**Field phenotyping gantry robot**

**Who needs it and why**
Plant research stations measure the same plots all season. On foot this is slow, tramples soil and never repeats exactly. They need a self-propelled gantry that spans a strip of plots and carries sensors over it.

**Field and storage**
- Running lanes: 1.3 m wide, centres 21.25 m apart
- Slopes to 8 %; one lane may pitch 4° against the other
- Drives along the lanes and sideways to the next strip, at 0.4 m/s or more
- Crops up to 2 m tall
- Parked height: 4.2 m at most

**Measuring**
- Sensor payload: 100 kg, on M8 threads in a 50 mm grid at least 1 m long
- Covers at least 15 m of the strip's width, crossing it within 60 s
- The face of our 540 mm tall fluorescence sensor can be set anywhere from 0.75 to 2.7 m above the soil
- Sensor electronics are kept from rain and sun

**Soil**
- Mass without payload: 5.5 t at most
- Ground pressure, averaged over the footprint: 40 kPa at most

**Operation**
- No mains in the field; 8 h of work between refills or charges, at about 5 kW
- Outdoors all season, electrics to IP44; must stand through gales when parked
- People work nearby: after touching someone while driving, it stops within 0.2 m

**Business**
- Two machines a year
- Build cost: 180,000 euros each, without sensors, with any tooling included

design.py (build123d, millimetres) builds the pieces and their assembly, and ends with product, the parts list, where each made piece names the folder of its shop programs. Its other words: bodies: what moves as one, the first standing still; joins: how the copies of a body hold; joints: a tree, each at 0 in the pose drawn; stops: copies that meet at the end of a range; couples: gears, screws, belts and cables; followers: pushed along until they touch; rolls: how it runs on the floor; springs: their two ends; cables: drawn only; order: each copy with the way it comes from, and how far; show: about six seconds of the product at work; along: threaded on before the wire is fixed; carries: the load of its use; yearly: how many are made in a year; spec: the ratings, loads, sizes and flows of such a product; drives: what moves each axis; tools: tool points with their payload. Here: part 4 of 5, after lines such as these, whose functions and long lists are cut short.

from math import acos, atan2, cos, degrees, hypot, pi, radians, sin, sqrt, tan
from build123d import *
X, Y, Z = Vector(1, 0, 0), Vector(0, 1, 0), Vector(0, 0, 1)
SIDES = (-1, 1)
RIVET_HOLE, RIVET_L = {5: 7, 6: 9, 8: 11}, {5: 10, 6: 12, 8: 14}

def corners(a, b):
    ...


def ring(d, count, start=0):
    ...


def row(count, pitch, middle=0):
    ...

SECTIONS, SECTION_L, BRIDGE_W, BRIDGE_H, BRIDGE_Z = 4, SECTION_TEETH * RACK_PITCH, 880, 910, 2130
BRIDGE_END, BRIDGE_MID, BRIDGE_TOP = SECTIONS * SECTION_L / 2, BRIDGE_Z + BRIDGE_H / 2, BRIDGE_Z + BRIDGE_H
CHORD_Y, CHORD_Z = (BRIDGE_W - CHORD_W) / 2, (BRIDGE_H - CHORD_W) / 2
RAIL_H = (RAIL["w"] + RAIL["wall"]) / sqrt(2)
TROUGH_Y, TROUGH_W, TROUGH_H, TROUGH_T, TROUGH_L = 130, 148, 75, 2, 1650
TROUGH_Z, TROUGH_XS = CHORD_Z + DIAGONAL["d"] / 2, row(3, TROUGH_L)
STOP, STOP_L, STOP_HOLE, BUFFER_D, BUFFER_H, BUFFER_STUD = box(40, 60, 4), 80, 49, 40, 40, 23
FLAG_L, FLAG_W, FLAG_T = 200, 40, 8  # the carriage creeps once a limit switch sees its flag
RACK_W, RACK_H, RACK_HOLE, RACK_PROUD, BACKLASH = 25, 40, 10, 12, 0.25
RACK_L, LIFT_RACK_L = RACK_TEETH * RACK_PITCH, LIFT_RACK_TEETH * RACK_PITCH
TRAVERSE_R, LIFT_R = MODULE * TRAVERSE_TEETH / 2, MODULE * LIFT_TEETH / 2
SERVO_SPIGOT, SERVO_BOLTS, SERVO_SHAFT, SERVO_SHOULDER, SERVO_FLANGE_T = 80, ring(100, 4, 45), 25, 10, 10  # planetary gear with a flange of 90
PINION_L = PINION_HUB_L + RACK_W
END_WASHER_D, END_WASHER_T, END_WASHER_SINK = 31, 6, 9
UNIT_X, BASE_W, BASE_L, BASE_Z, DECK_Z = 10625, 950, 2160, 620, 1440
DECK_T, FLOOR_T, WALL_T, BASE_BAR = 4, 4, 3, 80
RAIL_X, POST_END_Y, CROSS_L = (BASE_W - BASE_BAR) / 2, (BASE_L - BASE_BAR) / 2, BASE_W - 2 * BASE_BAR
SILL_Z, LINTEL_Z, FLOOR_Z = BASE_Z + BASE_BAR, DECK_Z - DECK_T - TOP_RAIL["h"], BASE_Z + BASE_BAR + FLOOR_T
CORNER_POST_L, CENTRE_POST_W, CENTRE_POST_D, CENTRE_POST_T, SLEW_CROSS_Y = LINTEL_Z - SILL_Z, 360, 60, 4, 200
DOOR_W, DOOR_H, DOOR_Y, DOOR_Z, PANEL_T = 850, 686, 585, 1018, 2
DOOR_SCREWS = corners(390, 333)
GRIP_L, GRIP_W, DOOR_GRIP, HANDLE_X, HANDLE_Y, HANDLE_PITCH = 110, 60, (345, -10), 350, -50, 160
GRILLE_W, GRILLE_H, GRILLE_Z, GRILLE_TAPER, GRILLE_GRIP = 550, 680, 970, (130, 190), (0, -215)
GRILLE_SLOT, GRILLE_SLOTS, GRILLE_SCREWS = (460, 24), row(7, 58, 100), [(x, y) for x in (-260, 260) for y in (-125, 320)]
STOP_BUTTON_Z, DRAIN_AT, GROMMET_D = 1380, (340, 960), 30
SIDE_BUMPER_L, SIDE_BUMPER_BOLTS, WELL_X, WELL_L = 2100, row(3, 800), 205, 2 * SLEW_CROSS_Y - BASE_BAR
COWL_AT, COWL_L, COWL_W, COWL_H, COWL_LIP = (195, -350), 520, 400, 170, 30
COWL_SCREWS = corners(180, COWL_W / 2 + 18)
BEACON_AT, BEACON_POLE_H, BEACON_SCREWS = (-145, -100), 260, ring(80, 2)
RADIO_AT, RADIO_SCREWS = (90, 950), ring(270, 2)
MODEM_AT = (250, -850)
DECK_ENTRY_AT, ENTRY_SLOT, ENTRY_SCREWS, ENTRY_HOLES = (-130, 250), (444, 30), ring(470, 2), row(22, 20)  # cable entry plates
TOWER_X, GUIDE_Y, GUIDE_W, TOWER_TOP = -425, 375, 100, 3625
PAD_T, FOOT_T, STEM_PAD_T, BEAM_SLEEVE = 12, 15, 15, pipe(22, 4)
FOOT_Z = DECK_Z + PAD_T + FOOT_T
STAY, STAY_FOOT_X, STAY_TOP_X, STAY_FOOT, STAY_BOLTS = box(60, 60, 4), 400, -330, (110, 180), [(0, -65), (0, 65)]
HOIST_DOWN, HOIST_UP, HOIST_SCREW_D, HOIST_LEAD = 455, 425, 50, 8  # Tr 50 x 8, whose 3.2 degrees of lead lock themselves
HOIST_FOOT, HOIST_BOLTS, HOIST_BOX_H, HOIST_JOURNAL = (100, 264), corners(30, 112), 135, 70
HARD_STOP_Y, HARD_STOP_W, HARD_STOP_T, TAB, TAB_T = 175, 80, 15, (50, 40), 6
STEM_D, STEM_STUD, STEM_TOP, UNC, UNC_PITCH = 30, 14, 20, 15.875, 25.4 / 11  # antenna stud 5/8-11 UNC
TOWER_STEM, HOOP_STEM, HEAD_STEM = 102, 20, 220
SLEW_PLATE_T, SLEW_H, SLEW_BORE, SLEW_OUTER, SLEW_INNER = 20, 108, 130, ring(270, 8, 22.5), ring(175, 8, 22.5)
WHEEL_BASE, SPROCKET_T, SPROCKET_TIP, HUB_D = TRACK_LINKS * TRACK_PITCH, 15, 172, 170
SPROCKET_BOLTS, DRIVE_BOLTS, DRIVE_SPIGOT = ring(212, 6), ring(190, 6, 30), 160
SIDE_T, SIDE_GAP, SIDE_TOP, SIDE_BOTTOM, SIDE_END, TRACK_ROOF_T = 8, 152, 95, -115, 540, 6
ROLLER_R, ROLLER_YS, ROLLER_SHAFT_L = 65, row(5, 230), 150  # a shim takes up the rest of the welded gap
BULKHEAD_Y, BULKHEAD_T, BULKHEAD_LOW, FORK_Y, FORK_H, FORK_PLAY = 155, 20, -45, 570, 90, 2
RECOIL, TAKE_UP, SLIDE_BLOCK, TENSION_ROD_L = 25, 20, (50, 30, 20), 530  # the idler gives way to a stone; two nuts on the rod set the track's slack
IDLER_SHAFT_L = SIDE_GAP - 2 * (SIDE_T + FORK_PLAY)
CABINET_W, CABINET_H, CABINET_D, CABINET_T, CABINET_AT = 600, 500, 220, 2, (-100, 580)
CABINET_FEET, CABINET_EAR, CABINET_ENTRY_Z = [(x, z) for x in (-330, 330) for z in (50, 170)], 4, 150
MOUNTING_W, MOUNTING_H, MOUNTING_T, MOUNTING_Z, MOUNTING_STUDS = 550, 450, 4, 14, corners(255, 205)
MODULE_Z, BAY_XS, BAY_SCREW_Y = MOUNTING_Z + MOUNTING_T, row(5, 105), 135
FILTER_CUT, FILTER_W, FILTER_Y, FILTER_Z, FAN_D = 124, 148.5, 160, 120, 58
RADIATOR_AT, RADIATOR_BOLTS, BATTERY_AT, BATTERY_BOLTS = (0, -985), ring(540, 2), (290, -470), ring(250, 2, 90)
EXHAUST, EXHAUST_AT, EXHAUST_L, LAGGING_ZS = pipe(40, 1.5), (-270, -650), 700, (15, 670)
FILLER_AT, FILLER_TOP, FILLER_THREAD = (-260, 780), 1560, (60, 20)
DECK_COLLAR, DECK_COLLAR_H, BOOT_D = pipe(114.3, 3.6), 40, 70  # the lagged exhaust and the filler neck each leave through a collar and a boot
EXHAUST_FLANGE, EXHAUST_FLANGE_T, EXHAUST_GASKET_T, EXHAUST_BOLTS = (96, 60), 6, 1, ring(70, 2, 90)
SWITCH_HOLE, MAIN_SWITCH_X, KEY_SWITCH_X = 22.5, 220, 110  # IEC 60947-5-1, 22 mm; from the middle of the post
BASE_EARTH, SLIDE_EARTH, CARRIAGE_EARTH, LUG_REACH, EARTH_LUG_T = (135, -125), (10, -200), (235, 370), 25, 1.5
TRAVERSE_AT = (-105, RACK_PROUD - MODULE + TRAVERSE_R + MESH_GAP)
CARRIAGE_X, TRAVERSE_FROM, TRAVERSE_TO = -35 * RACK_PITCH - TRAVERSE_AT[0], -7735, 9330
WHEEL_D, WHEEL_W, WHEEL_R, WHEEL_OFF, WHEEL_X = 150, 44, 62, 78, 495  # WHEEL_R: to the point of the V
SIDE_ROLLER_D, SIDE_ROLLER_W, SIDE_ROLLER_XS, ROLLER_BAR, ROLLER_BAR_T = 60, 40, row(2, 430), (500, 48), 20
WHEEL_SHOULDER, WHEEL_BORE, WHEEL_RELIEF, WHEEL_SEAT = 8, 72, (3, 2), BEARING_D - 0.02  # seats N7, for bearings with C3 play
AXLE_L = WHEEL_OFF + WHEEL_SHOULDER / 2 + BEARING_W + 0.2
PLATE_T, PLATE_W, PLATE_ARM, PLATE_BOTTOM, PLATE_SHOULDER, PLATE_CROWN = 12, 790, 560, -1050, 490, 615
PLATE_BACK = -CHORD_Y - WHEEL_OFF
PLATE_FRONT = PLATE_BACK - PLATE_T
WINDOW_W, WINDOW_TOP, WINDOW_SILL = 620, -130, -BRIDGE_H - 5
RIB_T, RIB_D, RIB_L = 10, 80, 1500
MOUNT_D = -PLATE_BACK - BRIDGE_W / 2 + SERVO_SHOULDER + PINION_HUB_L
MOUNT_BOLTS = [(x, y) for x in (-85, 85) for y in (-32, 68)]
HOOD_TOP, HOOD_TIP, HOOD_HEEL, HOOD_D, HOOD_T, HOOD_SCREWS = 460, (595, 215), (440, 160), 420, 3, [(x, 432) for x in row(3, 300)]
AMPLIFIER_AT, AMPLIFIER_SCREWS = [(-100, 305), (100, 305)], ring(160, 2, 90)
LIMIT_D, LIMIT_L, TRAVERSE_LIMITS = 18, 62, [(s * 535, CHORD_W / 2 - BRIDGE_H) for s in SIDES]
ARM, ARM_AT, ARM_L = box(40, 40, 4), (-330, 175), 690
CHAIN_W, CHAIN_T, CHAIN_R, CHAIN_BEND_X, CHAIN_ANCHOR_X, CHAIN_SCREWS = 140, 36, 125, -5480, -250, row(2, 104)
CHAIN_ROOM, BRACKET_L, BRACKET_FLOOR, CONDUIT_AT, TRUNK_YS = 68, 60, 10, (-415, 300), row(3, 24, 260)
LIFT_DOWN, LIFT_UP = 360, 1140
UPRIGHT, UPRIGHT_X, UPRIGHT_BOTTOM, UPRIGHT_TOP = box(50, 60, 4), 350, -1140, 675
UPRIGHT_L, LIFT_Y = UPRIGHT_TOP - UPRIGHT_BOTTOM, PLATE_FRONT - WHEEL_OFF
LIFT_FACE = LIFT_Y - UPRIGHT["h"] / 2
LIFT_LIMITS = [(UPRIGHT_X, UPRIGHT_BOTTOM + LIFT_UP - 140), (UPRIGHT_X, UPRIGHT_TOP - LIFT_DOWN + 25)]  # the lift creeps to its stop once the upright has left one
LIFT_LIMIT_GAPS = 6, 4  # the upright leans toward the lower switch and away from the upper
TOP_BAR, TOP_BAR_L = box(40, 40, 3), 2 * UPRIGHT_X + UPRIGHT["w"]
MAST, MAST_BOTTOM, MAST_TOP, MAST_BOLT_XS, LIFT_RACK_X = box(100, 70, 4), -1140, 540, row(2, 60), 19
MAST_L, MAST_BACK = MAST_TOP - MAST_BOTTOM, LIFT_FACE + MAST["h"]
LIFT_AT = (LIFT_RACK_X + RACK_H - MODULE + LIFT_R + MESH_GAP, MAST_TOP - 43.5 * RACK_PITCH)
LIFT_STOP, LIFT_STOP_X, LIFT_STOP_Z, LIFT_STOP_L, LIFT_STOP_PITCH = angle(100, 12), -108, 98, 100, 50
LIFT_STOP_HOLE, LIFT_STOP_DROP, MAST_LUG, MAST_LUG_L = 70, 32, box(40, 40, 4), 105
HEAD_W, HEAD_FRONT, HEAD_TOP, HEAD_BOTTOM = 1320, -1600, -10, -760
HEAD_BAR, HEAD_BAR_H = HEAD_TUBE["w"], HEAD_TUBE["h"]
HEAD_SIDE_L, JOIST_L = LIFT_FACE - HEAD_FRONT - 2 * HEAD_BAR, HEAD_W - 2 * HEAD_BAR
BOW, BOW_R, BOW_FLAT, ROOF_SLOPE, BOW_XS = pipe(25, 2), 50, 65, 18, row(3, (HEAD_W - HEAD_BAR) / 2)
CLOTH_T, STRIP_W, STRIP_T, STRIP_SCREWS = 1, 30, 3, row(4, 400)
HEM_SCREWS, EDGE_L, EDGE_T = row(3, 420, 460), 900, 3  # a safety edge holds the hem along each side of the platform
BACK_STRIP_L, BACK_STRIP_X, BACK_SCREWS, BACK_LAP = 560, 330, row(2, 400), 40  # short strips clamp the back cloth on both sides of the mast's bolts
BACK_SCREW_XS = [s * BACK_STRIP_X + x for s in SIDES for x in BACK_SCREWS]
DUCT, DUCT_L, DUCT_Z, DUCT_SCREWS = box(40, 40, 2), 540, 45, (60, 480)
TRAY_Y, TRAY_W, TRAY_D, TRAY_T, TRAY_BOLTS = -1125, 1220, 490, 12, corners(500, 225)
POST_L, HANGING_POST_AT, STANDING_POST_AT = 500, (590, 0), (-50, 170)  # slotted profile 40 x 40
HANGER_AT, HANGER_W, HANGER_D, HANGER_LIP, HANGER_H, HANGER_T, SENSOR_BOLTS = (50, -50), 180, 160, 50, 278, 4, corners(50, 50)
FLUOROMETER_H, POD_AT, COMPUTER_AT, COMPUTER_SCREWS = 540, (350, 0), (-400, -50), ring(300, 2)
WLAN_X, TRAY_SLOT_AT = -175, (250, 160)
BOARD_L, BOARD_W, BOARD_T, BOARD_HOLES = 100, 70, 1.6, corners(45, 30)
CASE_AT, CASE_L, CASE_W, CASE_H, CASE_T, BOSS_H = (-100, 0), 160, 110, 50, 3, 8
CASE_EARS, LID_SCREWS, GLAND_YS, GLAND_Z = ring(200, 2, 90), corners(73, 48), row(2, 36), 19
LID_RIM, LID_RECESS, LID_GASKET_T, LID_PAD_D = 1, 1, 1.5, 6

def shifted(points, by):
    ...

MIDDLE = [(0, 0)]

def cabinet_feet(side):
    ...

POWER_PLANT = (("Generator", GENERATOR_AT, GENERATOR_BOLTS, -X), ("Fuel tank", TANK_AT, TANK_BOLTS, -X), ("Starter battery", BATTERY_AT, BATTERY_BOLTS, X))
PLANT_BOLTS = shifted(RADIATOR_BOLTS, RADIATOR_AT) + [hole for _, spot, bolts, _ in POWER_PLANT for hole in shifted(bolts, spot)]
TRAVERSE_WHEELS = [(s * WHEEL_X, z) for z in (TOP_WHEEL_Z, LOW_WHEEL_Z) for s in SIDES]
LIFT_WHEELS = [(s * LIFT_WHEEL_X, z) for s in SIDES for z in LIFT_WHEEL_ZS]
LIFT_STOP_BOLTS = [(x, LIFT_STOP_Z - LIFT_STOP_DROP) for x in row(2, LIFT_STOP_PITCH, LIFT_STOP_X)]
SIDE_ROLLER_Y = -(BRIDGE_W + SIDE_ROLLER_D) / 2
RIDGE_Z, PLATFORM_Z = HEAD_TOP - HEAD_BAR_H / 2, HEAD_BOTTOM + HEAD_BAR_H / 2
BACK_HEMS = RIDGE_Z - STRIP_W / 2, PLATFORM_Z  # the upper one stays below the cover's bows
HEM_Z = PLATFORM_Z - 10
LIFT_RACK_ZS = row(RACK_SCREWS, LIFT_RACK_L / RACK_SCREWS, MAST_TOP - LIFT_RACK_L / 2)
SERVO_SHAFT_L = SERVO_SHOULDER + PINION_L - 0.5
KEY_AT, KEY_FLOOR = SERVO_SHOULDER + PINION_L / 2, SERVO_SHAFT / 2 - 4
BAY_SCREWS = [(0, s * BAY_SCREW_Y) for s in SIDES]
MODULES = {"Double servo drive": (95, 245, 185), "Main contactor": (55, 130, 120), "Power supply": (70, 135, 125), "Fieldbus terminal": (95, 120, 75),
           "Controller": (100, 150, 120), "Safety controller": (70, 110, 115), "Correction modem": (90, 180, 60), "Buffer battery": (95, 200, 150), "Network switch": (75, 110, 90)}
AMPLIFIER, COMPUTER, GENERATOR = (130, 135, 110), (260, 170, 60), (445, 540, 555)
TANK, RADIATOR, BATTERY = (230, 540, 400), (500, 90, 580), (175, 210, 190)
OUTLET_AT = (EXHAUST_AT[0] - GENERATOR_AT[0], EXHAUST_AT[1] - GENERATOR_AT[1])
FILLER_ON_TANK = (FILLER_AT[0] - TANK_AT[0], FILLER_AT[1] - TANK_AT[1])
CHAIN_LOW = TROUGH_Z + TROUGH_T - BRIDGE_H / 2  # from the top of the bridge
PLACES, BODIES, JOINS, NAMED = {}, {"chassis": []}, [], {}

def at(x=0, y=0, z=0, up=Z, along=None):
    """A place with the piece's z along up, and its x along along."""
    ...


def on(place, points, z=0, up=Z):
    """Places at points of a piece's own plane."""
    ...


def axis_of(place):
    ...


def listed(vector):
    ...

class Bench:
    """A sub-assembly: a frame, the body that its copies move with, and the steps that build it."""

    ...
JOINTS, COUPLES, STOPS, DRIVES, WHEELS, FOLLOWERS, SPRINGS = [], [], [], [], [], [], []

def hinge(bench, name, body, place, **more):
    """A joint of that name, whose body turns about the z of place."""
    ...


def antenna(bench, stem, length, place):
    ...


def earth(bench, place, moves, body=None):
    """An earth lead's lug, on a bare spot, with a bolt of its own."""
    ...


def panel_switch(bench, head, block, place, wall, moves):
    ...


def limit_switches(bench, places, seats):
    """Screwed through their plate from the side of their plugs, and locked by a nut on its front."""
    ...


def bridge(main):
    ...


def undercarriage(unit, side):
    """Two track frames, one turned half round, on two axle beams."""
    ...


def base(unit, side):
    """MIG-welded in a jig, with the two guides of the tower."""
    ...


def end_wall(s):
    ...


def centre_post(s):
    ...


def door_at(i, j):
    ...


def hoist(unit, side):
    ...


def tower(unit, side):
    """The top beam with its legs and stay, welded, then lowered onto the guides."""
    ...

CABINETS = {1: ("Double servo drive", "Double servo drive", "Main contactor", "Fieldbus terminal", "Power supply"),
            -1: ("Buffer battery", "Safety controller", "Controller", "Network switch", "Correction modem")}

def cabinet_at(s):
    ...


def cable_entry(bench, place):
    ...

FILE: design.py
def cabinet(unit, s):
    b, place = unit.aside(f"cabinet {s}"), cabinet_at(s)
    shell = b.put("Cabinet", place)
    plate = b.aside("plate")
    plate.put("Mounting plate", place * Pos(0, 0, MOUNTING_Z))
    for module, x in zip(CABINETS[s], BAY_XS):
        plate.put(module, place * Pos(x, 0, MODULE_Z), X, 30)
    plate.screw("Screw M4x8", on(place, [(x, y) for x in BAY_XS for _, y in BAY_SCREWS], MODULE_Z + 3), 20)
    b.fit(plate, X, 250)
    b.screw("Lock nut M8", on(place, MOUNTING_STUDS, MODULE_Z), 20)
    entry = place * at(0, CABINET_H / 2, CABINET_ENTRY_Z, Y)
    cable_entry(b, entry)
    b.screw("Lock nut M5", on(entry, ENTRY_SCREWS, -CABINET_T, -Z), 15)
    for piece, e in (("Filter fan", 1), ("Outlet filter", -1)):
        b.put(piece, place * at(e * CABINET_W / 2, -e * FILTER_Y, FILTER_Z, e * X, Z), e * Y, 70, shell, "snap")
    b.put("Cabinet door", place * Pos(0, 0, CABINET_D), X, 30)
    unit.fit(b, X, 650)
    unit.screw("Bolt M8x16, thread lock", on(at(z=FLOOR_Z + CABINET_EAR), cabinet_feet(s)), 20)


def power_plant(unit):
    for head, block, x in (("Main switch handle", "Main switch", MAIN_SWITCH_X), ("Key switch", "Contact block", KEY_SWITCH_X)):
        panel_switch(unit, head, block, centre_post(1) * at(x, up=-Z), CENTRE_POST_T, [-120 * X, 400 * Y, 300 * X])
    unit.reach_in("Radiator", at(*RADIATOR_AT, FLOOR_Z), [110 * Y, -800 * X])
    for piece, spot, _, way in POWER_PLANT:
        unit.put(piece, at(*spot, FLOOR_Z), way, 750)
    unit.screw_singly("Bolt M8x20, thread lock", on(at(z=FLOOR_Z), PLANT_BOLTS, 8), 25)
    outlet = at(*EXHAUST_AT, FLOOR_Z + GENERATOR[2])
    unit.put("Exhaust gasket", outlet, Z, 250)
    b = unit.aside("exhaust", outlet * Pos(0, 0, EXHAUST_GASKET_T))
    stack = b.put("Exhaust pipe", at(z=EXHAUST_FLANGE_T), Z, 30, b.put("Exhaust flange", Location()))
    unit.fit(b, Z, 250)
    foot = outlet * Pos(0, 0, EXHAUST_GASKET_T + EXHAUST_FLANGE_T)
    unit.screw("Bolt M8x20", on(foot, EXHAUST_BOLTS), 25)
    unit.put("Exhaust lagging", foot * Pos(0, 0, LAGGING_ZS[0]), Z, 700, stack, "clamp")
    for spot, collar in zip((EXHAUST_AT, FILLER_AT), NAMED["collars"]):
        unit.put("Pipe boot", at(*spot, DECK_Z + DECK_COLLAR_H), Z, 520, [collar], "clamp")
    unit.put("Rain cap", foot * Pos(0, 0, EXHAUST_L), Z, 40, stack, "clamp")
    unit.screw("Filler neck", at(*FILLER_AT, FLOOR_Z + TANK[2]), 470)

def fittings(unit, side):
    for s in SIDES:
        panel_switch(unit, "Stop button", "Contact block", end_wall(s) * Pos(0, STOP_BUTTON_Z - GRILLE_Z, WALL_T), WALL_T, [-200 * s * Y, -200 * Z, 600 * X])
    earth(unit, at(*BASE_EARTH, BASE_Z, Z, -X), [300 * Z, 500 * Y, 400 * X])
    cabinet(unit, 1)
    if side == "right":
        cabinet(unit, -1)
        unit.screw("Modem antenna", at(*MODEM_AT, DECK_Z), 20)
        unit.reach_in("Gland nut", at(*MODEM_AT, DECK_Z - DECK_T, -Z), [-150 * Z, 400 * X])
    else:
        power_plant(unit)
    deck = lambda spot: at(*spot, DECK_Z)
    cable_entry(unit, deck(DECK_ENTRY_AT))
    cowl = unit.aside("cowl", deck(COWL_AT))
    hat = cowl.put("Air cowl", Location())
    cowl.put("Cowl end", [at(s * (COWL_L - PANEL_T) / 2, up=X) for s in SIDES], -Z, 180, hat)
    unit.fit(cowl, Z, 100)
    unit.screw("Screw M6x16, nylon patch", on(deck(COWL_AT), COWL_SCREWS, PANEL_T), 20)
    for piece, spot, screws in (("Beacon pole", BEACON_AT, BEACON_SCREWS), ("Radio receiver", RADIO_AT, RADIO_SCREWS)):
        unit.put(piece, deck(spot), Z, 30)
        unit.screw_singly("Screw M6x16, nylon patch", on(deck(spot), screws, 4), 20)
    unit.screw("Beacon", deck(BEACON_AT) * Pos(0, 0, BEACON_POLE_H), 30)
    for s in SIDES:
        bumper, wall = at(s * RAIL_X, 0, BASE_Z, Z, -s * Y), end_wall(s)
        unit.put("Side bumper", bumper, s * X, 200)
        unit.screw("Bolt M8x25, thread lock", on(bumper, [(x, 0) for x in SIDE_BUMPER_BOLTS], -12, -Z), 90)
        grille = wall * Pos(0, 0, WALL_T)
        panel = unit.put("Grille", grille, s * Y, 30)
        unit.screw("Screw M6x16, nylon patch", on(grille, GRILLE_SCREWS, PANEL_T), 20)
        unit.put("Grip", grille * Pos(*GRILLE_GRIP, PANEL_T), s * Y, 30, panel, "snap")
    for i, j in corners(1, 1):
        hand, place = i * j, door_at(i, j)
        b = unit.aside(f"door {i} {j}", place)
        panel = b.put("Right door" if hand > 0 else "Left door", Location())
        b.put("Grip", at(hand * DOOR_GRIP[0], DOOR_GRIP[1], PANEL_T, Z, Y), Z, 30, panel, "snap")
        b.put("Handle", at(-hand * HANDLE_X, HANDLE_Y, PANEL_T), Z, 30)
        b.screw("Screw M6x12", on(at(-hand * HANDLE_X), [(0, y) for y in row(2, HANDLE_PITCH, HANDLE_Y)], up=-Z), 20)
        unit.fit(b, i * X, 50)
        unit.screw("Door screw", on(place, DOOR_SCREWS, PANEL_T), 20)


UNITS = {"right": Pos(UNIT_X, 0, 0), "left": Rot(0, 0, 180) * Pos(UNIT_X, 0, 0)}


def traction_unit(main, side):
    unit = Bench(f"{side} unit", UNITS[side], "chassis")
    unit.fit(undercarriage(unit, side))
    unit.fit(base(unit, side), Z, 100)
    unit.screw("Bolt M16x40, thread lock", on(at(z=BASE_Z), SLEW_OUTER), 400)
    hoist(unit, side)
    tower(unit, side)
    fittings(unit, side)
    main.fit(unit, Z, 100)


def behind(x, z):
    return at(x, PLATE_BACK, z, Y, -X)


def before(x, z):
    return at(x, PLATE_FRONT, z, -Y)


def v_wheel(carriage, name, place, way, travel):
    """A wheel on two bearings. Its axle is clamped to the plate by one bolt."""
    b, middle = carriage.aside(name, place), Pos(0, 0, WHEEL_OFF)
    wheel = b.put("V wheel", middle, body=name)
    for s in SIDES:
        _, outer = b.unit("Bearing inner ring", "Bearing outer ring", name, middle * at(z=s * WHEEL_SHOULDER / 2, up=s * Z), s * Z, 30)
        JOINS.append([outer, wheel[0], "press"])
    b.put("Wheel axle", Location(), -Z, 60)
    end_screw(b, "Axle washer", Pos(0, 0, AXLE_L))
    carriage.fit(b, way, travel)
    far = place * at(z=-PLATE_T, up=-Z)
    carriage.screw("Washer M20", far, 20)
    carriage.screw("Bolt M20x40, thread lock", far * Pos(0, 0, 3), 45)
    hinge(carriage, name, name, place * middle)


def end_screw(bench, washer, place, body=None):
    bench.screw(washer, place, 15, body)
    bench.screw("Screw M8x20, thread lock", place * Pos(0, 0, END_WASHER_T), 30, body)


def servo(bench, name, place):
    """A gearmotor with its key, screwed on from behind."""
    b, body = bench.aside(name + " drive"), name.lower() + " pinion"
    motor = b.unit(name + " gearmotor", name + " gearmotor shaft", body, place, Z, 0)
    b.put("Key 8x7x36", place * Pos(KEY_FLOOR, 0, KEY_AT), axis_of(place * at(up=X)), 20, body=body)
    bench.fit(b, -axis_of(place), 70)
    bench.screw("Screw M6x20", on(place, SERVO_BOLTS, -SERVO_FLANGE_T, -Z), 30)
    return motor


def pinion_on(bench, name, place):
    body = name.lower() + " pinion"
    gear_name, = bench.screw(name + " pinion", place * Pos(0, 0, SERVO_SHOULDER), 50, body)
    end_screw(bench, "End washer", place * Pos(0, 0, SERVO_SHOULDER + PINION_L), body)
    hinge(bench, body, body, place)
    return gear_name


STRIPS = at(0, LIFT_FACE - HEAD_BAR / 2, HEAD_TOP + CLOTH_T), at(0, HEAD_FRONT - CLOTH_T, HEM_Z, -Y)


def hem_screws(s, out):
    return [at(s * (HEAD_W / 2 + out), LIFT_FACE - HEAD_BAR - z, PLATFORM_Z, s * X, s * Y) for z in HEM_SCREWS]


def lift(carriage):
    b = carriage.aside("lift", body="lift")
    frame, front = b.aside("frame"), LIFT_FACE - HEAD_BAR / 2
    rail = lambda y, z, length=HEAD_W: at(-length / 2, y, z, X)
    uprights = frame.put("Upright", [at(s * UPRIGHT_X, LIFT_Y, UPRIGHT_BOTTOM) for s in SIDES])
    for s, upright in zip(SIDES, uprights):
        frame.put("Lift rail", at(s * (UPRIGHT_X - UPRIGHT["w"] / 2 - RAIL_H), LIFT_Y, UPRIGHT_BOTTOM, Z, (s, -s, 0)), -s * X, 30, [upright])
    top = frame.put("Top bar", rail(front, UPRIGHT_TOP - TOP_BAR["h"] / 2, TOP_BAR_L), -Y, 30, uprights)
    ridge = frame.put("Ridge rail", rail(front, RIDGE_Z), -Y, 30, uprights)
    rear = frame.put("Rear rail", rail(front, PLATFORM_Z), -Y, 30, uprights)
    for z, tube in ((RIDGE_Z, ridge), (PLATFORM_Z, rear)):
        frame.put("Rail sleeve", [at(x, LIFT_FACE, z, -Y) for x in MAST_BOLT_XS], -Y, 50, tube)
    sides = frame.put("Platform side", [at(s * (HEAD_W - HEAD_BAR) / 2, LIFT_FACE - HEAD_BAR, PLATFORM_Z, -Y, s * X) for s in SIDES], -Y, 30, rear)
    for x, y in TRAY_BOLTS[2:]:
        joist = frame.put("Joist", rail(TRAY_Y + y, PLATFORM_Z, JOIST_L), -Z, 80, sides)
        frame.put("Weld boss", [at(s * x, TRAY_Y + y, HEAD_BOTTOM) for s in SIDES], -Z, 30, joist)
    nose = frame.put("Front rail", rail(HEAD_FRONT + HEAD_BAR / 2, PLATFORM_Z), -Y, 30, sides)
    frame.put("Cover bow", [at(x, LIFT_FACE - HEAD_BAR, HEAD_TOP - BOW["d"] / 2, -X, -Y) for x in BOW_XS], Z, 60, ridge + nose)
    for strip, tube in zip(STRIPS, (ridge, nose)):
        frame.rivet_nuts(5, on(strip, [(x, 0) for x in STRIP_SCREWS], -CLOTH_T), tube)
    for s, tube in zip(SIDES, sides):
        frame.rivet_nuts(5, hem_screws(s, 0), [tube])
    frame.rivet_nuts(6, [at(UPRIGHT_X, LIFT_FACE, DUCT_Z + z, -Y) for z in DUCT_SCREWS], uprights[1:])
    frame.rivet_nuts(6, at(WLAN_X, front, UPRIGHT_TOP), top)
    for z, tube in zip(BACK_HEMS, (ridge, rear)):
        frame.rivet_nuts(5, [at(x, LIFT_FACE - HEAD_BAR, z, -Y) for x in BACK_SCREW_XS], tube)
    b.fit(frame)
    mast = b.aside("mast")
    tube = mast.put("Mast", at(0, MAST_BACK - MAST["h"] / 2, MAST_BOTTOM))
    mast_bolts = [at(x, LIFT_FACE, z, Y) for x in MAST_BOLT_XS for z in (RIDGE_Z, PLATFORM_Z)]
    mast.put("Weld boss", mast_bolts, -Y, 30, tube)
    reach = BUFFER_H + MAST_LUG["h"] / 2
    lug_zs = LIFT_STOP_Z + reach + LIFT_DOWN, LIFT_STOP_Z - LIFT_STOP["wall"] - reach - LIFT_UP
    NAMED["lugs"] = mast.put("Mast lug", [at(-MAST["w"] / 2, MAST_BACK - MAST["h"] / 2, z, -X) for z in lug_zs], -X, 30, tube)
    mast.rivet_nuts(8, [at(LIFT_RACK_X + RACK_HOLE, MAST_BACK, z, Y) for z in LIFT_RACK_ZS], tube)
    NAMED["lift rack"], = mast.put("Lift rack", at(LIFT_RACK_X, MAST_BACK, MAST_TOP - LIFT_RACK_L, Y, Z), Y, 30)
    mast.screw("Screw M8x30", [at(LIFT_RACK_X + RACK_HOLE, MAST_BACK + RACK_W - 9, z, Y) for z in LIFT_RACK_ZS], 40)
    b.fit(mast, Y, 100)
    b.screw("Bolt M10x55", [boss * at(z=-HEAD_BAR, up=-Z) for boss in mast_bolts], 60)
    back = at(0, LIFT_FACE - HEAD_BAR, PLATFORM_Z, -Y)
    strips = on(back, [(s * BACK_STRIP_X, z - PLATFORM_Z) for s in SIDES for z in BACK_HEMS], CLOTH_T)
    b.put("Cover back", back, -Y, 40)
    b.put("Back strip", strips, -Y, 30)
    b.screw("Screw M5x16", [place for strip in strips for place in on(strip, [(x, 0) for x in BACK_SCREWS], STRIP_T)], 20)
    b.put("Cable duct", at(UPRIGHT_X, LIFT_FACE - DUCT["h"] / 2, DUCT_Z), -Y, 30)
    b.screw("Screw M6x16, nylon patch", [at(UPRIGHT_X, LIFT_FACE - DUCT["wall"], DUCT_Z + z, -Y) for z in DUCT_SCREWS], 55)
    b.screw("WLAN antenna", at(WLAN_X, front, UPRIGHT_TOP), 20)
    return b


TRAY_AT = at(0, TRAY_Y, HEAD_BOTTOM - TRAY_T)


def sensors(carriage):
    b = carriage.aside("sensors", TRAY_AT, "lift")
    b.put("Sensor plate", Location())
    b.put("Sensor post", at(*STANDING_POST_AT, TRAY_T), Z, 30)
    b.screw("Bolt M10x30", at(*STANDING_POST_AT, 0, -Z), 40)
    b.put("Sensor post", at(*HANGING_POST_AT, -POST_L), -Z, 30)
    b.screw("Bolt M10x30", at(*HANGING_POST_AT, TRAY_T), 40)
    b.put("Range finder", at(*HANGING_POST_AT, -POST_L), -Z, 30)
    b.put("Sensor hanger", [at(*HANGER_AT, -HANGER_H, Z, s * X) for s in SIDES], -Z, 30)
    b.screw("Bolt M8x16, thread lock", on(at(*HANGER_AT, -HANGER_T), SENSOR_BOLTS, up=-Z), 25)
    b.put("Fluorometer", at(*HANGER_AT, -HANGER_H), -Z, 30)
    b.screw("Bolt M8x16, thread lock", on(at(*HANGER_AT, HANGER_T - HANGER_H), SENSOR_BOLTS), 25)
    b.put("Camera pod", at(*POD_AT), -Z, 30)
    b.screw_singly("Bolt M8x20, thread lock", on(at(*POD_AT, -6), SENSOR_BOLTS, up=-Z), 25)
    b.put("Computer", at(*COMPUTER_AT, TRAY_T), Z, 30)
    b.screw("Bolt M8x16, thread lock", on(at(*COMPUTER_AT, TRAY_T + 4), COMPUTER_SCREWS), 25)
    case = b.aside("box", Pos(*CASE_AT, TRAY_T))
    case.put("Board box", Location())
    for s in SIDES:
        case.screw("Cable gland", [at(s * CASE_L / 2, y, GLAND_Z, s * X) for y in GLAND_YS], 20)
        case.screw("Gland nut", [at(s * (CASE_L / 2 - CASE_T), y, GLAND_Z, -s * X) for y in GLAND_YS], 15)
    case.put("Trigger board", at(z=CASE_T + BOSS_H), Z, 60)
    case.screw("Tapping screw", on(at(z=CASE_T + BOSS_H + BOARD_T), BOARD_HOLES), 20)
    case.put("Lid gasket", at(z=CASE_H + LID_RECESS - LID_GASKET_T), Z, 20)
    case.put("Board box lid", at(z=CASE_H), Z, 20)
    case.screw("Tapping screw", on(at(z=CASE_H + CASE_T), LID_SCREWS), 20)
    b.fit(case, Z, 30)
    b.screw("Bolt M8x20, thread lock", on(at(*CASE_AT, TRAY_T + 6), CASE_EARS), 25)
    return b


def cover(carriage):
    b = carriage.aside("cover", body="lift")
    roof = b.put("Cover roof", at(0, LIFT_FACE, HEAD_TOP, Z, -Y))
    for s in SIDES:
        b.put("Cover side", at(s * (HEAD_W + CLOTH_T) / 2, LIFT_FACE, HEAD_TOP, -X, -Y), s * X, 20, roof, "sew")
    carriage.fit(b, (0, -1, 1), 1100)
    for strip in STRIPS:
        carriage.put("Clamp strip", strip, -Y, 60, body="lift")
        carriage.screw("Screw M5x16", on(strip, [(x, 0) for x in STRIP_SCREWS], STRIP_T), 20, "lift")
    for s in SIDES:
        carriage.screw("Safety edge", hem_screws(s, CLOTH_T)[1], 30, "lift")
        carriage.screw("Screw M5x16", hem_screws(s, CLOTH_T + EDGE_T), 20, "lift")


CARRIAGE_AT = Pos(CARRIAGE_X, 0, BRIDGE_TOP)
LIFT_LIMIT_YS, TRAVERSE_LIMIT_Y = [LIFT_Y + UPRIGHT["h"] / 2 + gap for gap in LIFT_LIMIT_GAPS], -BRIDGE_W / 2 - FLAG_T - 4  # the switches' sensing faces


def carriage(main):
    b = Bench("carriage", CARRIAGE_AT, "carriage")
    plate = b.put("Carriage plate", at(0, PLATE_BACK, 0, -Y))
    b.put("Carriage rib", [at(s * (PLATE_W - RIB_T) / 2, PLATE_FRONT, PLATE_BOTTOM, -X, -Y) for s in SIDES], -Y, 30, plate)
    arm = b.put("Chain arm", at(ARM_AT[0], PLATE_BACK, ARM_AT[1], Y), Y, 30, plate)
    sill = at(0, SIDE_ROLLER_Y, WINDOW_SILL)
    b.put("Roller bar", sill, Y, 60, plate)
    for k, seat in enumerate(on(sill, [(x, 0) for x in SIDE_ROLLER_XS], ROLLER_BAR_T)):
        b.unit("Side roller sleeve", "Side roller", f"side roller {k + 1}", seat, Y, 80)
        b.screw("Bolt M12x60, thread lock", seat * Pos(0, 0, SIDE_ROLLER_W + 2), 65)
        hinge(b, f"side roller {k + 1}", f"side roller {k + 1}", seat)
    b.rivet_nuts(6, on(CHAIN_MOVING, [(0, y) for y in CHAIN_SCREWS]), arm)
    earth(b, behind(*CARRIAGE_EARTH), [30 * Y])
    for k, spot in enumerate(TRAVERSE_WHEELS[:2]):
        v_wheel(b, f"traverse wheel {k + 1}", behind(*spot), Y, 30)
    for k, spot in enumerate(LIFT_WHEELS):
        v_wheel(b, f"lift wheel {k + 1}", before(*spot), -Y, 30)
    drive, drive_at = b.aside("traverse"), at(TRAVERSE_AT[0], PLATE_BACK + MOUNT_D, TRAVERSE_AT[1], -Y)
    drive.put("Motor mount", behind(*TRAVERSE_AT))
    motor = servo(drive, "Traverse", drive_at)
    gear_name = pinion_on(drive, "Traverse", drive_at)
    b.fit(drive, Y, 30)
    b.screw("Screw M10x80", on(behind(*TRAVERSE_AT), MOUNT_BOLTS, MOUNT_D), 90)
    COUPLES.append({"follows": "traverse pinion", "drive": "traverse", "ratio": -degrees(1 / TRAVERSE_R), "between": [gear_name, NAMED["rack"]]})
    DRIVES.append({"joint": "traverse", "by": motor, "rated": 1800, "peak": 2800, "speed": 470, "brake": True})
    lift_at = at(LIFT_AT[0], PLATE_BACK, LIFT_AT[1], -Y)
    motor = servo(b, "Lift", lift_at)
    DRIVES.append({"joint": "lift", "by": motor, "rated": 3000, "peak": 4600, "speed": 145, "brake": True})
    for spot in AMPLIFIER_AT:
        b.put("Servo drive", behind(*spot), Y, 30)
        b.screw("Screw M6x12", on(behind(*spot), AMPLIFIER_SCREWS, 5), 20)
    limit_switches(b, [at(x, y, z, -Y) for (x, z), y in zip(LIFT_LIMITS, LIFT_LIMIT_YS)], [before(*spot) for spot in LIFT_LIMITS])
    hood = b.aside("hood")
    gable = hood.put("Hood gable", behind(0, 0))
    hood.put("Hood roof", behind(0, 0) * at(z=HOOD_T, up=-Z, along=-X), Y, 30, gable)
    hood.put("Grommet", behind(*CONDUIT_AT) * Pos(0, 0, HOOD_T), Y, 20, gable, "snap")
    b.fit(hood, Y, 750)
    b.screw("Screw M6x12", on(behind(0, 0), HOOD_SCREWS, HOOD_T), 20)
    main.hang(b, [40 * Z, -900 * Y])
    b.steps = main.steps
    for k, spot in enumerate(TRAVERSE_WHEELS[2:]):
        v_wheel(b, f"traverse wheel {k + 3}", behind(*spot), -Z, 200)
    limit_switches(b, [at(x, TRAVERSE_LIMIT_Y, z, Y) for x, z in TRAVERSE_LIMITS], [before(*spot) for spot in TRAVERSE_LIMITS])
    b.fit(lift(b), Z, 1950)
    gear_name = pinion_on(b, "Lift", lift_at)
    COUPLES.append({"follows": "lift pinion", "drive": "lift", "ratio": -degrees(1 / LIFT_R), "between": [gear_name, NAMED["lift rack"]]})
    stop, faces = b.aside("stop"), ((LIFT_STOP_Z, 1), (LIFT_STOP_Z - LIFT_STOP["wall"], -1))
    seats = lambda bolts: [at(x, PLATE_FRONT - LIFT_STOP_HOLE, z, s * Z) for (x, _), (z, s) in zip(bolts, faces)]
    bracket = stop.put("Lift stop", at(LIFT_STOP_X - LIFT_STOP_L / 2, PLATE_FRONT, LIFT_STOP_Z, X, -Y))
    for seat in seats(LIFT_STOP_BOLTS):
        stop.put("Stop sleeve", seat, axis_of(seat), 30, bracket)
    b.fit(stop, -Y, 150)
    b.screw("Bolt M10x25", [before(*spot) * Pos(0, 0, LIFT_STOP["wall"]) for spot in LIFT_STOP_BOLTS], 30)
    buffers = [b.screw("Buffer", seat, 30)[0] for seat in seats(LIFT_STOP_BOLTS[::-1])]
    b.fit(sensors(b), -Z, 600)
    b.screw("Bolt M10x30", on(TRAY_AT, TRAY_BOLTS, up=-Z), 40, "lift")
    cover(b)
    head = b.aside("head", body="lift")
    head.steps = b.steps
    antenna(head, "Head stem", HEAD_STEM, TRAY_AT * Pos(*STANDING_POST_AT, TRAY_T + POST_L))
    energy_chain(b)
    JOINTS.append({"name": "traverse", "type": "slide", "on": "bridge", "moves": "carriage", "at": b.spot(at(0, -CHORD_Y, RAIL_H)), "axis": [1, 0, 0],
                   "range": [TRAVERSE_FROM - CARRIAGE_X, TRAVERSE_TO - CARRIAGE_X]})
    JOINTS.append({"name": "lift", "type": "slide", "on": "carriage", "moves": "lift", "at": b.spot(at(0, LIFT_Y, LIFT_AT[1])), "axis": [0, 0, 1], "range": [-LIFT_DOWN, LIFT_UP]})
    STOPS.extend({"joint": "traverse", "at": limit - CARRIAGE_X, "between": [plate[0], NAMED["traverse buffer", s]]} for s, limit in zip(SIDES, (TRAVERSE_FROM, TRAVERSE_TO)))
    STOPS.extend({"joint": "lift", "at": limit, "between": [lug, buffer]} for limit, lug, buffer in zip((-LIFT_DOWN, LIFT_UP), NAMED["lugs"], buffers))


CHAIN_FIXED, CHAIN_MOVING = at(CHAIN_ANCHOR_X - CARRIAGE_X, TROUGH_Y, CHAIN_LOW), at(ARM_AT[0], TROUGH_Y, ARM_AT[1] - ARM["h"] / 2, -Z)
CHAIN_AT = at(CHAIN_BEND_X - CARRIAGE_X, TROUGH_Y, CHAIN_LOW)


def energy_chain(b):
    """Its bend travels half as far as the carriage."""
    b.put("Energy chain", CHAIN_AT, Z, 100, body="chain bend")
    screws = [(0, y) for y in CHAIN_SCREWS]
    b.put("Chain bracket", CHAIN_FIXED, Z, 90, body="bridge")
    b.screw("Screw M6x20", on(CHAIN_FIXED, screws, BRACKET_FLOOR), 50, "bridge")
    b.screw("Lock nut M6", on(CHAIN_FIXED, screws, -TROUGH_T, -Z), 20, "bridge")
    b.put("Chain bracket", CHAIN_MOVING, -X, 100)
    b.screw("Screw M6x20", on(CHAIN_MOVING, screws, BRACKET_FLOOR), 50)
    JOINTS.append({"name": "chain bend", "type": "slide", "on": "bridge", "moves": "chain bend", "at": b.spot(CHAIN_AT), "axis": [1, 0, 0],
                   "range": [(TRAVERSE_FROM - CARRIAGE_X) / 2, (TRAVERSE_TO - CARRIAGE_X) / 2], "lifts_off": True})
    COUPLES.append({"follows": "chain bend", "drive": "traverse", "ratio": 0.5, "cable": True})  # the chain's own upper run pulls and pushes the bend


MAIN = Bench("gantry", Location(), "chassis")  # both towers count as one body, though only the bridge ties them
for unit_side in UNITS:
    traction_unit(MAIN, unit_side)
bridge(MAIN)
carriage(MAIN)
JOINTS.insert(0, {"name": "hoist", "type": "slide", "on": "chassis", "moves": "bridge", "at": [0, 0, BRIDGE_MID], "axis": [0, 0, 1], "range": [-HOIST_DOWN, HOIST_UP]})
for unit_side in UNITS:
    hoist_motor, low_buffer, slide_collars = NAMED["hoist", unit_side]
    DRIVES.append({"joint": "hoist", "by": hoist_motor, "rated": 24000, "peak": 40000, "speed": 23, "brake": True})
STOPS += [{"joint": "hoist", "at": -HOIST_DOWN, "between": [slide_collars[0], low_buffer]}, {"joint": "hoist", "at": HOIST_UP, "between": [slide_collars[1], NAMED["hoist top", "left"]]}]


# ======== What each piece is made of, or bought as

BLUE, NAVY, ORANGE, YELLOW = "#1f3d70 paint", "#182743 paint", "#e88c10 paint", "#ecab1e plastic"
S235, S355, ALUMINIUM, SHEET_ALUMINIUM = "mild steel S235", "structural steel S355", "aluminium 6061-T6", "aluminium 5052-H32"


def made(material, finish, *names, **more):
    return {name: {"folder": name.lower().replace(" ", "_"), "material": material, "finish": finish, **more} for name in names}


def bought(name, finish, material, grams, **more):
    return {"bought": name, "finish": finish, "material": material, "grams": grams, **more}


def thread(male, d, pitch, z0, z1, points=MIDDLE):
    return [{"male": male, "d": d, "pitch": pitch, "from": [x, y, z0], "to": [x, y, z1]} for x, y in points]


def shaft_ends(length):
    return thread(False, 12, 1.75, length / 2, length / 2 - 26) + thread(False, 12, 1.75, -length / 2, 26 - length / 2)


FINAL_DRIVE = "planetary final drive 430 N m, 100:1, with servo motor 400 V 1.5 kW 3000 rpm, brake 9 N m and encoder"
SLEW_DRIVE = "heavy slew drive 9 inch 8000 N m, worm 61:1 and planetary 100:1, with servo motor 400 V 1.5 kW 3000 rpm, brake 6 N m and absolute encoder"
HOIST_DRIVE = "worm gear 96 N m, 8:1, with sealed thrust bearings and servo motor 400 V 2.2 kW 1400 rpm, brake 20 N m and absolute encoder"
HOIST_SCREW = "stainless lead screw Tr 50 x 8, with bronze flange nut, wipers, grease nipple and safety nut"
AXLE_LOCK = "axle lock cylinder 50 x 54, 60 kN, precharged, with a seat valve 24 V that shuts without current"
SIDE_ROLLER = "polyurethane guide roller 60 x 40 on sealed bearings, 2 kN"
TRAVERSE_DRIVE = "planetary servo gearmotor 114 N m, 40:1, taper roller bearings for 5.5 kN, 400 V 1 kW 3000 rpm, brake 4.5 N m and absolute encoder"
LIFT_DRIVE = "planetary servo gearmotor 119 N m, 80:1, taper roller bearings for 5.5 kN, 400 V 0.55 kW 3000 rpm, brake 4.5 N m and absolute encoder"
ENCLOSURE, BEARING = "steel enclosure 600 x 500 x 240, IP66, with sealed door, earth stud and floor brackets", "deep groove ball bearing 6208-2RS C3"
SHAFT_END = thread(False, 8, 1.25, SERVO_SHAFT_L, SERVO_SHAFT_L - 19)

PIECES = {
    **made(S355, BLUE, "Chord", "Rack chord", "End frame", "Post plate", "Slide collar", "Slide cheek", "Guide", "Guide cap", "Top beam", "Tower leg", "Tower stay", "Slew plate",
           "Nut plate", "Bridge hook", "Lower stop", "Upper stop", "Stay gusset", "Lashing eye"),
    **made(S235, BLUE, "Side diagonal", "Plan diagonal", "Trough", "Hoop leg", "Hoop bar", "Antenna pad", "Glide bar", "Stop post", "Limit flag", "Beam sleeve", "Beam cap", "Tower head plate", "Leg foot", "Leg pad",
           "Stay foot", "Stay pad", "Hoist pad", "Bottom rail", "Top rail", "Cross member", "Well member", "Corner post", "Centre post", "Switch post", "Floor", "Deck", "Engine deck", "End wall",
           "Firewall", "Vent collar", "Deck collar", "Switch tab"),
    **made(S355, NAVY, "Turret plate", "Turret cheek", "Pivot lug", "Axle beam", "Inner track plate", "Outer track plate", "Carriage plate", "Carriage rib", "Lift stop", "Upright",
           "Lock pad", "Skid plate", "Roller bar"),
    **made(S235, NAVY, "Lock bar", "Track roof", "Bulkhead", "Fork cheek", "Fork yoke", "Keeper plate", "Chain arm", "Top bar", "Ridge rail", "Rear rail",
           "Front rail", "Platform side", "Joist", "Cover bow", "Rail sleeve", "Weld boss", "Bumper arm", "Bumper bar", "Spring guide", "Stop sleeve"),
    **made(S235, ORANGE, "Mast", "Mast lug"),
    **made("stainless steel 304", "stainless steel", "Rail", "Lift rail", "End washer", "Axle washer", "Liner sleeve", "Cap shim", "Splice shim", "Exhaust flange", "Exhaust pipe"),
    **made(SHEET_ALUMINIUM, ORANGE, "Left door", "Right door", "Grille", "Hood gable", "Hood roof"),
    **made(SHEET_ALUMINIUM, "#9a9da0 paint", "Air cowl", "Cowl end"),
    **made(SHEET_ALUMINIUM, "#ecab1e paint", "Clamp strip", "Back strip"),
    **made(SHEET_ALUMINIUM, "black paint", "Sensor hanger"),
    **made(S235, "zinc steel", "Mounting plate", "Slide block"),
    **made(ALUMINIUM, "aluminium", "Motor mount", "Sensor plate", "Cable duct"),
    **made(ALUMINIUM, "black anodised aluminium", "Tower stem", "Hoop stem", "Head stem"),
    **made("steel C45", "black zinc steel", "V wheel", "Wheel axle", "Traverse pinion", "Lift pinion", "Rocker plate"),
    **made("spring steel", "black paint", "Recoil spring"),
    **made("alloy steel 42CrMo4", "steel", "Pivot pin"),
    **made("phosphor bronze", "bronze", "Pivot bush"),
    **made("wear steel 450 HB", "black paint", "Sprocket"),
    **made("acetal (POM)", "black plastic", "Guide liner", "Floating liner"),
    **made("foam", "black rubber", "Lid gasket"),
    **made("fabric", YELLOW, "Cover roof", "Cover side", "Cover back"),
    **made("PA12", "grey plastic", "Board box", "Board box lid"),
    **made("FR4", "green", "Trigger board"),
    "Rack": bought("gear rack, module 3, 25 x 40 x 1998, black zinc", "blackened steel", "steel C45", 14000),
    "Lift rack": bought("gear rack, module 3, 25 x 40 x 1602, black zinc", "blackened steel", "steel C45", 11200),
    "Rubber track": bought("rubber track 230 x 72 x 56 with steel cores", "black rubber", "rubber NR", 52000),
    "Roller shaft": bought("sealed track roller 130", "steel", "steel C45", 900, threads=shaft_ends(ROLLER_SHAFT_L)),
    "Track roller": bought("sealed track roller 130", "dark grey paint", "steel C45", 4600),
    "Roller shim": bought("shim washer 13 x 30 x 2, from a set of 1 to 3", "stainless steel", "stainless steel 304", 9),
    "Idler shaft": bought("sealed track idler 300", "steel", "steel C45", 800, threads=shaft_ends(IDLER_SHAFT_L)),
    "Idler": bought("sealed track idler 300", "dark grey paint", "cast iron", 11500),
    "Final drive case": bought(FINAL_DRIVE, "dark grey paint", "cast iron", 24000, threads=thread(False, 12, 1.75, -SIDE_GAP / 2, 26 - SIDE_GAP / 2, DRIVE_BOLTS)),
    "Final drive hub": bought(FINAL_DRIVE, "dark grey paint", "cast iron", 14000, threads=thread(False, 12, 1.75, -SPROCKET_T / 2, -SPROCKET_T / 2 - 22, SPROCKET_BOLTS)),
    "Slew drive housing": bought(SLEW_DRIVE, "dark grey paint", "cast iron", 46000, threads=thread(False, 16, 2, SLEW_H, SLEW_H - 30, SLEW_OUTER)),
    "Slew drive ring": bought(SLEW_DRIVE, "steel", "alloy steel 42CrMo4", 17000, threads=thread(False, 16, 2, 0, 30, SLEW_INNER)),
    "Lock cylinder": bought(AXLE_LOCK, "black paint", S355, 5200),
    "Lock plunger": bought(AXLE_LOCK, "chrome", "steel C45", 2000),
    "Hoist gearmotor": bought(HOIST_DRIVE, "#51708f paint", "aluminium A380", 27000),
    "Hoist worm wheel": bought(HOIST_DRIVE, "steel", "phosphor bronze", 3000),
    "Lead screw": bought(HOIST_SCREW, "stainless steel", "stainless steel 304", 14400, threads=thread(False, 12, 1.75, -HOIST_JOURNAL, 26 - HOIST_JOURNAL)),
    "Lead nut": bought(HOIST_SCREW, "bronze", "phosphor bronze", 4200),
    "Safety nut": bought(HOIST_SCREW, "bronze", "phosphor bronze", 850),
    "Strain sensor": bought("bolt-on strain sensor IP67 24 V, two channels of 4 to 20 mA", "stainless steel", "stainless steel 304", 300),
    "Side roller sleeve": bought(SIDE_ROLLER, "steel", "bearing steel 100Cr6", 110),
    "Side roller": bought(SIDE_ROLLER, "#b5651d plastic", "TPU", 240),
    "Traverse gearmotor": bought(TRAVERSE_DRIVE, "black paint", "aluminium A380", 6200),
    "Traverse gearmotor shaft": bought(TRAVERSE_DRIVE, "steel", "alloy steel 42CrMo4", 400, threads=SHAFT_END),
    "Lift gearmotor": bought(LIFT_DRIVE, "black paint", "aluminium A380", 5600),
    "Lift gearmotor shaft": bought(LIFT_DRIVE, "steel", "alloy steel 42CrMo4", 400, threads=SHAFT_END),
    "Generator": bought("water-cooled diesel generator 400 V 10 kVA with breaker and silencer, in its sound capsule, on rubber mounts", "white plastic", "mild steel S235", 125000,
                        threads=thread(False, 8, 1.25, GENERATOR[2], GENERATOR[2] - 16, shifted(EXHAUST_BOLTS, OUTLET_AT))),
    "Radiator": bought("radiator for the generator, with guarded pusher fan 12 V 150 W and outlet duct with rubber lip", "black paint", "aluminium 6063-T6", 11500),
    "Starter battery": bought("starter battery 12 V 45 Ah in its box, with 150 A fuse", "black plastic", "PP", 13000),
    "Exhaust gasket": bought("graphite exhaust gasket, two holes", "dark grey paint", "stainless steel 304", 10),
    "Exhaust lagging": bought("glass fibre exhaust lagging 40 x 15 in a stainless jacket, with band clip", "stainless steel", "stainless steel 304", 900),
    "Rain cap": bought("exhaust rain cap 40 with clip", "stainless steel", "stainless steel 304", 110),
    "Pipe boot": bought("silicone pipe boot 114 to 70, with band clip", "black rubber", "silicone", 110),
    "Filler neck": bought("diesel filler neck 70 with vented, lockable cap, M60 x 2", "black plastic", "HDPE", 700, threads=thread(True, FILLER_THREAD[0], 2, 0, -FILLER_THREAD[1])),
    "Cabinet": bought(ENCLOSURE, "light grey paint", "steel DC01", 13000, threads=thread(True, 8, 1.25, MOUNTING_Z, MODULE_Z + 12, MOUNTING_STUDS)),
    "Cabinet door": bought(ENCLOSURE, "light grey paint", "steel DC01", 5000),
    "Filter fan": bought("filter fan 24 V 6 W, 55 m3/h, IP54, with seal", "light grey plastic", "ABS V0", 450),
    "Outlet filter": bought("outlet filter IP54, with seal", "light grey plastic", "ABS V0", 180),
    "Main switch": bought("main switch 400 V 25 A, four poles, in a sealed IP65 housing with glands", "grey plastic", "PA6-GF30 V0", 400, threads=thread(False, 22, 1.5, 0, 15)),
    "Main switch handle": bought("lockable handle for a main switch, 22 mm", "red plastic", "PA6", 70, threads=thread(True, 22, 1.5, 0, -16)),
    "Key switch": bought("key switch 22 mm, off, run and start", "black plastic", "PA6", 70, threads=thread(True, 22, 1.5, 0, -16)),
    "Earth lug": bought("ring cable lug M8, 6 mm2, with toothed washer", "steel", "copper", 8),
    "Fuel tank": bought("diesel tank 40 l, with level sender, cock and filter", "black plastic", "HDPE", 5000,
                        threads=thread(False, FILLER_THREAD[0], 2, TANK[2], TANK[2] - FILLER_THREAD[1] - 5, [FILLER_ON_TANK])),
    "Double servo drive": bought("double servo drive 400 V 2 x 6 A, 18 A peak, with brake outputs, braking resistor and safe torque off", "dark grey plastic", "PC-ABS V0", 4200),
    "Servo drive": bought("servo drive IP65 400 V 3 A, 9 A peak, with brake output, braking resistor and safe torque off", "aluminium", "aluminium A380", 2100),
    "Main contactor": bought("circuit breaker, residual current device and twin safety contactor 400 V 25 A, coil 24 V", "grey plastic", "PA6-GF30 V0", 900),
    "Power supply": bought("power supply 400 V to 24 V 20 A", "aluminium", "aluminium 5052-H32", 1200),
    "Fieldbus terminal": bought("fieldbus terminal 24 V with safe inputs, outputs and network ports", "light grey plastic", "PC V0", 400),
    "Controller": bought("programmable controller 24 V with fieldbus master", "dark grey plastic", "PC V0", 900),
    "Safety controller": bought("safety controller 24 V, master of the safe fieldbus, PL e", "yellow plastic", "PC V0", 450),
    "Correction modem": bought("modem 24 V for the satellite receivers' RTK corrections", "black paint", "aluminium A380", 900),
    "Buffer battery": bought("buffer module 24 V for the controls, with its own fuse and charger", "grey plastic", "ABS V0", 3500),
    "Network switch": bought("network switch 24 V, 8 ports", "grey plastic", "PC V0", 500),
    "Radio receiver": bought("radio remote receiver 24 V with safe stop", "#f0a050 plastic", "ASA", 1600),
    "Computer": bought("fanless computer 24 V 40 W", "dark grey paint", "aluminium 6063-T6", 2800),
    "Cable entry": bought("cable entry plate with gasket and 22 gripping grommets, IP66", "black plastic", "PA6-GF30", 240),
    "Grommet": bought("push-in cable grommet for a hole of 30", "black rubber", "rubber EPDM", 3),
    "Cable gland": {"bought": "GLAND M16"},
    "Gland nut": bought("lock nut M16 x 1.5", "grey plastic", "PA6", 2, threads=thread(False, 16, 1.5, 0, 5)),
    "Grip": bought("flush snap-in grip 110 x 60", "black plastic", "PA6", 25),
    "Handle": bought("bow handle 160", "black plastic", "PA6-GF30", 90, threads=thread(False, 6, 1, 0, 14, ring(HANDLE_PITCH, 2, 90))),
    "Stop button": bought("emergency stop button 22 mm", "red plastic", "PA6", 80, threads=thread(True, 22, 1.5, 0, -16)),
    "Contact block": bought("contact block for a 22 mm switch, two contacts, 24 V, in a sealed IP65 housing", "black plastic", "PA6", 120, threads=thread(False, 22, 1.5, 0, 15)),
    "Bumper": bought("foam safety bumper 960 x 200 x 250 on an aluminium carrier, 24 V", "black plastic", "aluminium 6063-T6", 5500),
    "Side bumper": bought("safety bumper 2100 with contact strip, 24 V", "black plastic", "aluminium 6063-T6", 7500),
    "Safety edge": bought("safety edge 900 on an aluminium carrier, 24 V", "black plastic", "aluminium 6063-T6", 750),
    "Door screw": bought("captive knurled screw M6 x 16", "stainless steel", "stainless steel 304", 22, threads=thread(True, 6, 1, 0, -16)),
    "Beacon pole": bought("beacon pole 260", "black plastic", "PA6-GF30", 450, threads=thread(False, 12, 1.75, BEACON_POLE_H, BEACON_POLE_H - 20)),
    "Beacon": bought("amber LED beacon 24 V 12 W", "#f5921e plastic", "PC", 600, threads=thread(True, 12, 1.75, 0, -16)),
    "Satellite antenna": bought("satellite antenna with RTK receiver 24 V 3 W, 5/8-11 UNC", "white plastic", "ASA", 400, threads=thread(False, UNC, UNC_PITCH, 0, 22)),
    "WLAN antenna": bought("WLAN dome antenna", "black plastic", "ASA", 150, threads=thread(True, 6, 1, 0, -RIVET_L[6])),
    "Modem antenna": bought("mobile radio dome antenna IP67 with gasket, stud M16 x 1.5", "black plastic", "ASA", 180, threads=thread(True, 16, 1.5, 0, -14)),
    "Tower camera": bought("camera IP69 24 V 3 W", "black paint", "aluminium A380", 250, threads=thread(True, 8, 1.25, 0, -RIVET_L[8])),
    "Limit switch": bought("inductive limit switch M18 x 1, range 8 mm, 24 V", "stainless steel", "stainless steel 304", 60, threads=thread(True, LIMIT_D, 1, 0, -56)),
    "Limit switch nut": bought("lock nut M18 x 1", "stainless steel", "stainless steel 304", 8, threads=thread(False, LIMIT_D, 1, 0, 4)),
    "Buffer": bought("rubber buffer 40 x 40 with M8 stud", "black rubber", "rubber EPDM", 75, threads=thread(True, 8, 1.25, 0, -BUFFER_STUD)),
    "Sensor post": bought("slotted aluminium profile 40 x 40 x 500, ends tapped M10", "aluminium", "aluminium 6063-T6", 880, threads=thread(False, 10, 1.5, 0, 25) + thread(False, 10, 1.5, POST_L, POST_L - 25)),
    "Range finder": bought("laser range finder 24 V 2 W", "dark grey paint", "aluminium 6061-T6", 120, threads=thread(True, 10, 1.5, 0, 12)),
    "Fluorometer": bought("chlorophyll fluorescence sensor 24 V 60 W", "#2a2e30 paint", "aluminium 6061-T6", 11000, threads=thread(False, 8, 1.25, 0, -18, SENSOR_BOLTS)),
    "Camera pod": bought("multispectral camera pod 24 V 20 W", "#34362f paint", "aluminium 6061-T6", 7000),
    "Energy chain": bought("gliding energy chain 140 x 36", "black plastic", "PA6-GF30", 3500),
    "Chain bracket": bought("end bracket with steel bushes and strain relief for energy chain 140 x 36", "black plastic", "PA6-GF30", 200),
    "Key 8x7x36": bought("parallel key DIN 6885 A 8 x 7 x 36", "steel", "steel C45", 15),

    "Key 10x8x50": bought("parallel key DIN 6885 A 10 x 8 x 50", "steel", "steel C45", 30),
    "Bearing inner ring": bought(BEARING, "steel", "bearing steel 100Cr6", 130),
    "Bearing outer ring": bought(BEARING, "steel", "bearing steel 100Cr6", 240),
    "Shoulder screw, thread lock": bought("shoulder screw ISO 7379 12 x 45, M10", "zinc steel", "bolt steel 23MnB4", 63, threads=thread(True, 10, 1.5, 0, -16)),
    "Grease nipple": bought("grease nipple DIN 71412 A M8", "zinc steel", "free-cutting steel 11SMnPb30", 5, threads=thread(True, 8, 1.25, 0, -8)),
    **{f"Rivet nut M{d}": bought(f"knurled rivet nut M{d}, flush head", "zinc steel", "cold-heading steel C10C", grams, threads=thread(False, d, pitch, 0, -RIVET_L[d]))
       for d, pitch, grams in ((5, 0.8, 1.5), (6, 1, 3), (8, 1.25, 5))},
    "Dowel": {"bought": "ISO2338 16x32"},
    "Nut M20": {"bought": "ISO4032 M20"},
    "Tension rod, thread lock": {"bought": f"ROD M20x{TENSION_ROD_L}", "finish": "zinc steel"},
    **{f"Lock nut {size}": {"bought": f"ISO7040 {size}"} for size in ("M5", "M6", "M8", "M16")},
    "Lock nut M20": {"bought": "ISO4035 M20"},
    **{f"Washer {size}": {"bought": f"ISO7089 {size}"} for size in ("M8", "M12", "M16", "M20")},
    "Tapping screw": {"bought": "TAPPING 2.9x9.5"},
    "Screw M6x16, nylon patch": {"bought": "ISO7380 M6x16", "finish": "stainless steel"},  # the patch can be used again, and does not crack plastics
    "Screw M12x30, thread lock": {"bought": "ISO4762 M12x30", "finish": "zinc steel"},
    "Screw M8x20, thread lock": {"bought": "ISO10642 M8x20", "finish": "stainless steel"},
    **{f"Screw {size}": {"bought": f"ISO7380 {size}", "finish": "stainless steel"} for size in ("M4x8", "M5x16", "M5x20", "M6x12")},
    **{f"Screw {size}": {"bought": f"ISO4762 {size}", "finish": "zinc steel"} for size in ("M6x20", "M8x30", "M8x40", "M10x80")},
    **{name: {"bought": name.split(",")[0].replace("Bolt", "ISO4017")} for name in PLACES if name.startswith("Bolt")},
}
for threaded, threads in {
    **{stem: thread(True, 10, 1.5, -3, -STEM_STUD) + thread(True, UNC, UNC_PITCH, length + 4, length + STEM_TOP)
       for stem, length in (("Tower stem", TOWER_STEM), ("Hoop stem", HOOP_STEM), ("Head stem", HEAD_STEM))},
    "Antenna pad": thread(False, 10, 1.5, 0, STEM_PAD_T),
    "Tower head plate": thread(False, 10, 1.5, 0, STEM_PAD_T),
    "Fork yoke": thread(False, 20, 2.5, 0, BULKHEAD_T),
    "Switch tab": thread(False, LIMIT_D, 1, 0, TAB_T),
    "Carriage plate": thread(False, LIMIT_D, 1, 0, PLATE_T, TRAVERSE_LIMITS + LIFT_LIMITS),
}.items():
    PIECES[threaded]["threads"] = threads



CABLES = []


def run(frame, body, *points):
    return [(body, (frame * Pos(*point)).position) for point in points]


def cable(d, points, bend=None, finish="black rubber"):
    """A cable from corner to corner, with each corner rounded."""
    legs = [b - a for (_, a), (_, b) in zip(points, points[1:])]
    ways = [leg.normalized() for leg in legs]
    turns = [0] + [(bend or 4 * d) * tan(radians(u.get_angle(v) / 2)) for u, v in zip(ways, ways[1:])] + [0]
    room = [min(1, 0.96 * leg.length / max(a + b, 1)) for leg, a, b in zip(legs, turns, turns[1:])]
    through = [(*points[0], ways[0])]
    for k, (body, point) in enumerate(points[1:-1]):
        back = turns[k + 1] * min(room[k:k + 2])
        through += [(body, point - ways[k] * back, ways[k])] * (back > 1) + [(body, point + ways[k + 1] * back, ways[k + 1])]
    through += [(*points[-1], ways[-1])]
    CABLES.append({"d": d, "finish": finish, "through": [[body, [round(v, 1) for v in point], listed(way)] for body, point, way in through]})


MOTOR_D, POWER_D, HYBRID_D, BUS_D, SIGNAL_D, EARTH_D, EARTH = 13, 15, 13, 9, 6, 5, "#8fb520 plastic"
LOFT_Z, ENTRY_X = 1295, CABINET_AT[0] + CABINET_ENTRY_Z  # cables cross the base at this height
LINKS = {1: [(0, 1, 40), (1, 2, 40), (2, 4, 52), (3, 4, 40), (2, 3, 40), (1, 3, 64), (0, 1, 64)], -1: [(bay, bay + 1, 40) for bay in range(4)]}  # from bay to bay, at a height


def from_cabinet(unit, s, hole, bay, level=0):
    """From the top of the module in a bay, up through a hole of the entry plate."""
    size, x = MODULES[CABINETS[s][bay]], ENTRY_HOLES[hole]
    start = (BAY_XS[bay] + max(-0.35 * size[0], min(0.35 * size[0], (x - BAY_XS[bay]) / 3)), size[1] / 2, min(MODULE_Z + size[2] - 20, CABINET_ENTRY_Z))
    inside = run(unit * cabinet_at(s), "chassis", start, (start[0], start[1] + 25, start[2]), (x, CABINET_H / 2 - 25, CABINET_ENTRY_Z))
    return inside + run(unit, "chassis", (ENTRY_X, s * CABINET_AT[1] + x, LOFT_Z + level))


def through_deck(unit, hole, top, level=0):
    x, y = DECK_ENTRY_AT[0] + ENTRY_HOLES[hole], DECK_ENTRY_AT[1]
    return run(unit, "chassis", (x, y, LOFT_Z + level), (x, y, top))


def on_stay(z, y):
    return STAY_FOOT_X + (STAY_TOP_X - STAY_FOOT_X) * (z - FOOT_Z) / (TOWER_TOP - FOOT_Z), y, z


def up_stay(unit, hole, lane, top, beside=0):
    """Over the deck to the stay, and up its side."""
    y, z = STAY["h"] / 2 + 9 + 16 * lane, DECK_Z + 90 + 16 * lane
    return through_deck(unit, hole, z) + run(unit * Pos(beside, 0, 0), "chassis", on_stay(z, y), on_stay(top, y))


TRUNK_Z = BRIDGE_MID + TROUGH_Z + TROUGH_T + POWER_D / 2


def up_to_bridge(unit, hole, lane, y):
    """A loop hangs between the stay and the slide. The cable then runs along the top of the bridge, at y."""
    x, side, z = on_stay(3000, STAY["h"] / 2 + 9 + 16 * lane)
    y, slide = y if unit.position.X > 0 else -y, TOWER_X + 70
    loop = run(unit, "chassis", (x - 90, side + 30, z - 40), (x - 90, side + 50, 2400))
    loop += run(unit, "bridge", (slide, side + 50, 2400), (slide, y, 2800), (slide, y, TRUNK_Z), (BRIDGE_END - UNIT_X - 100, y, TRUNK_Z))
    return up_stay(unit, hole, lane, z) + loop
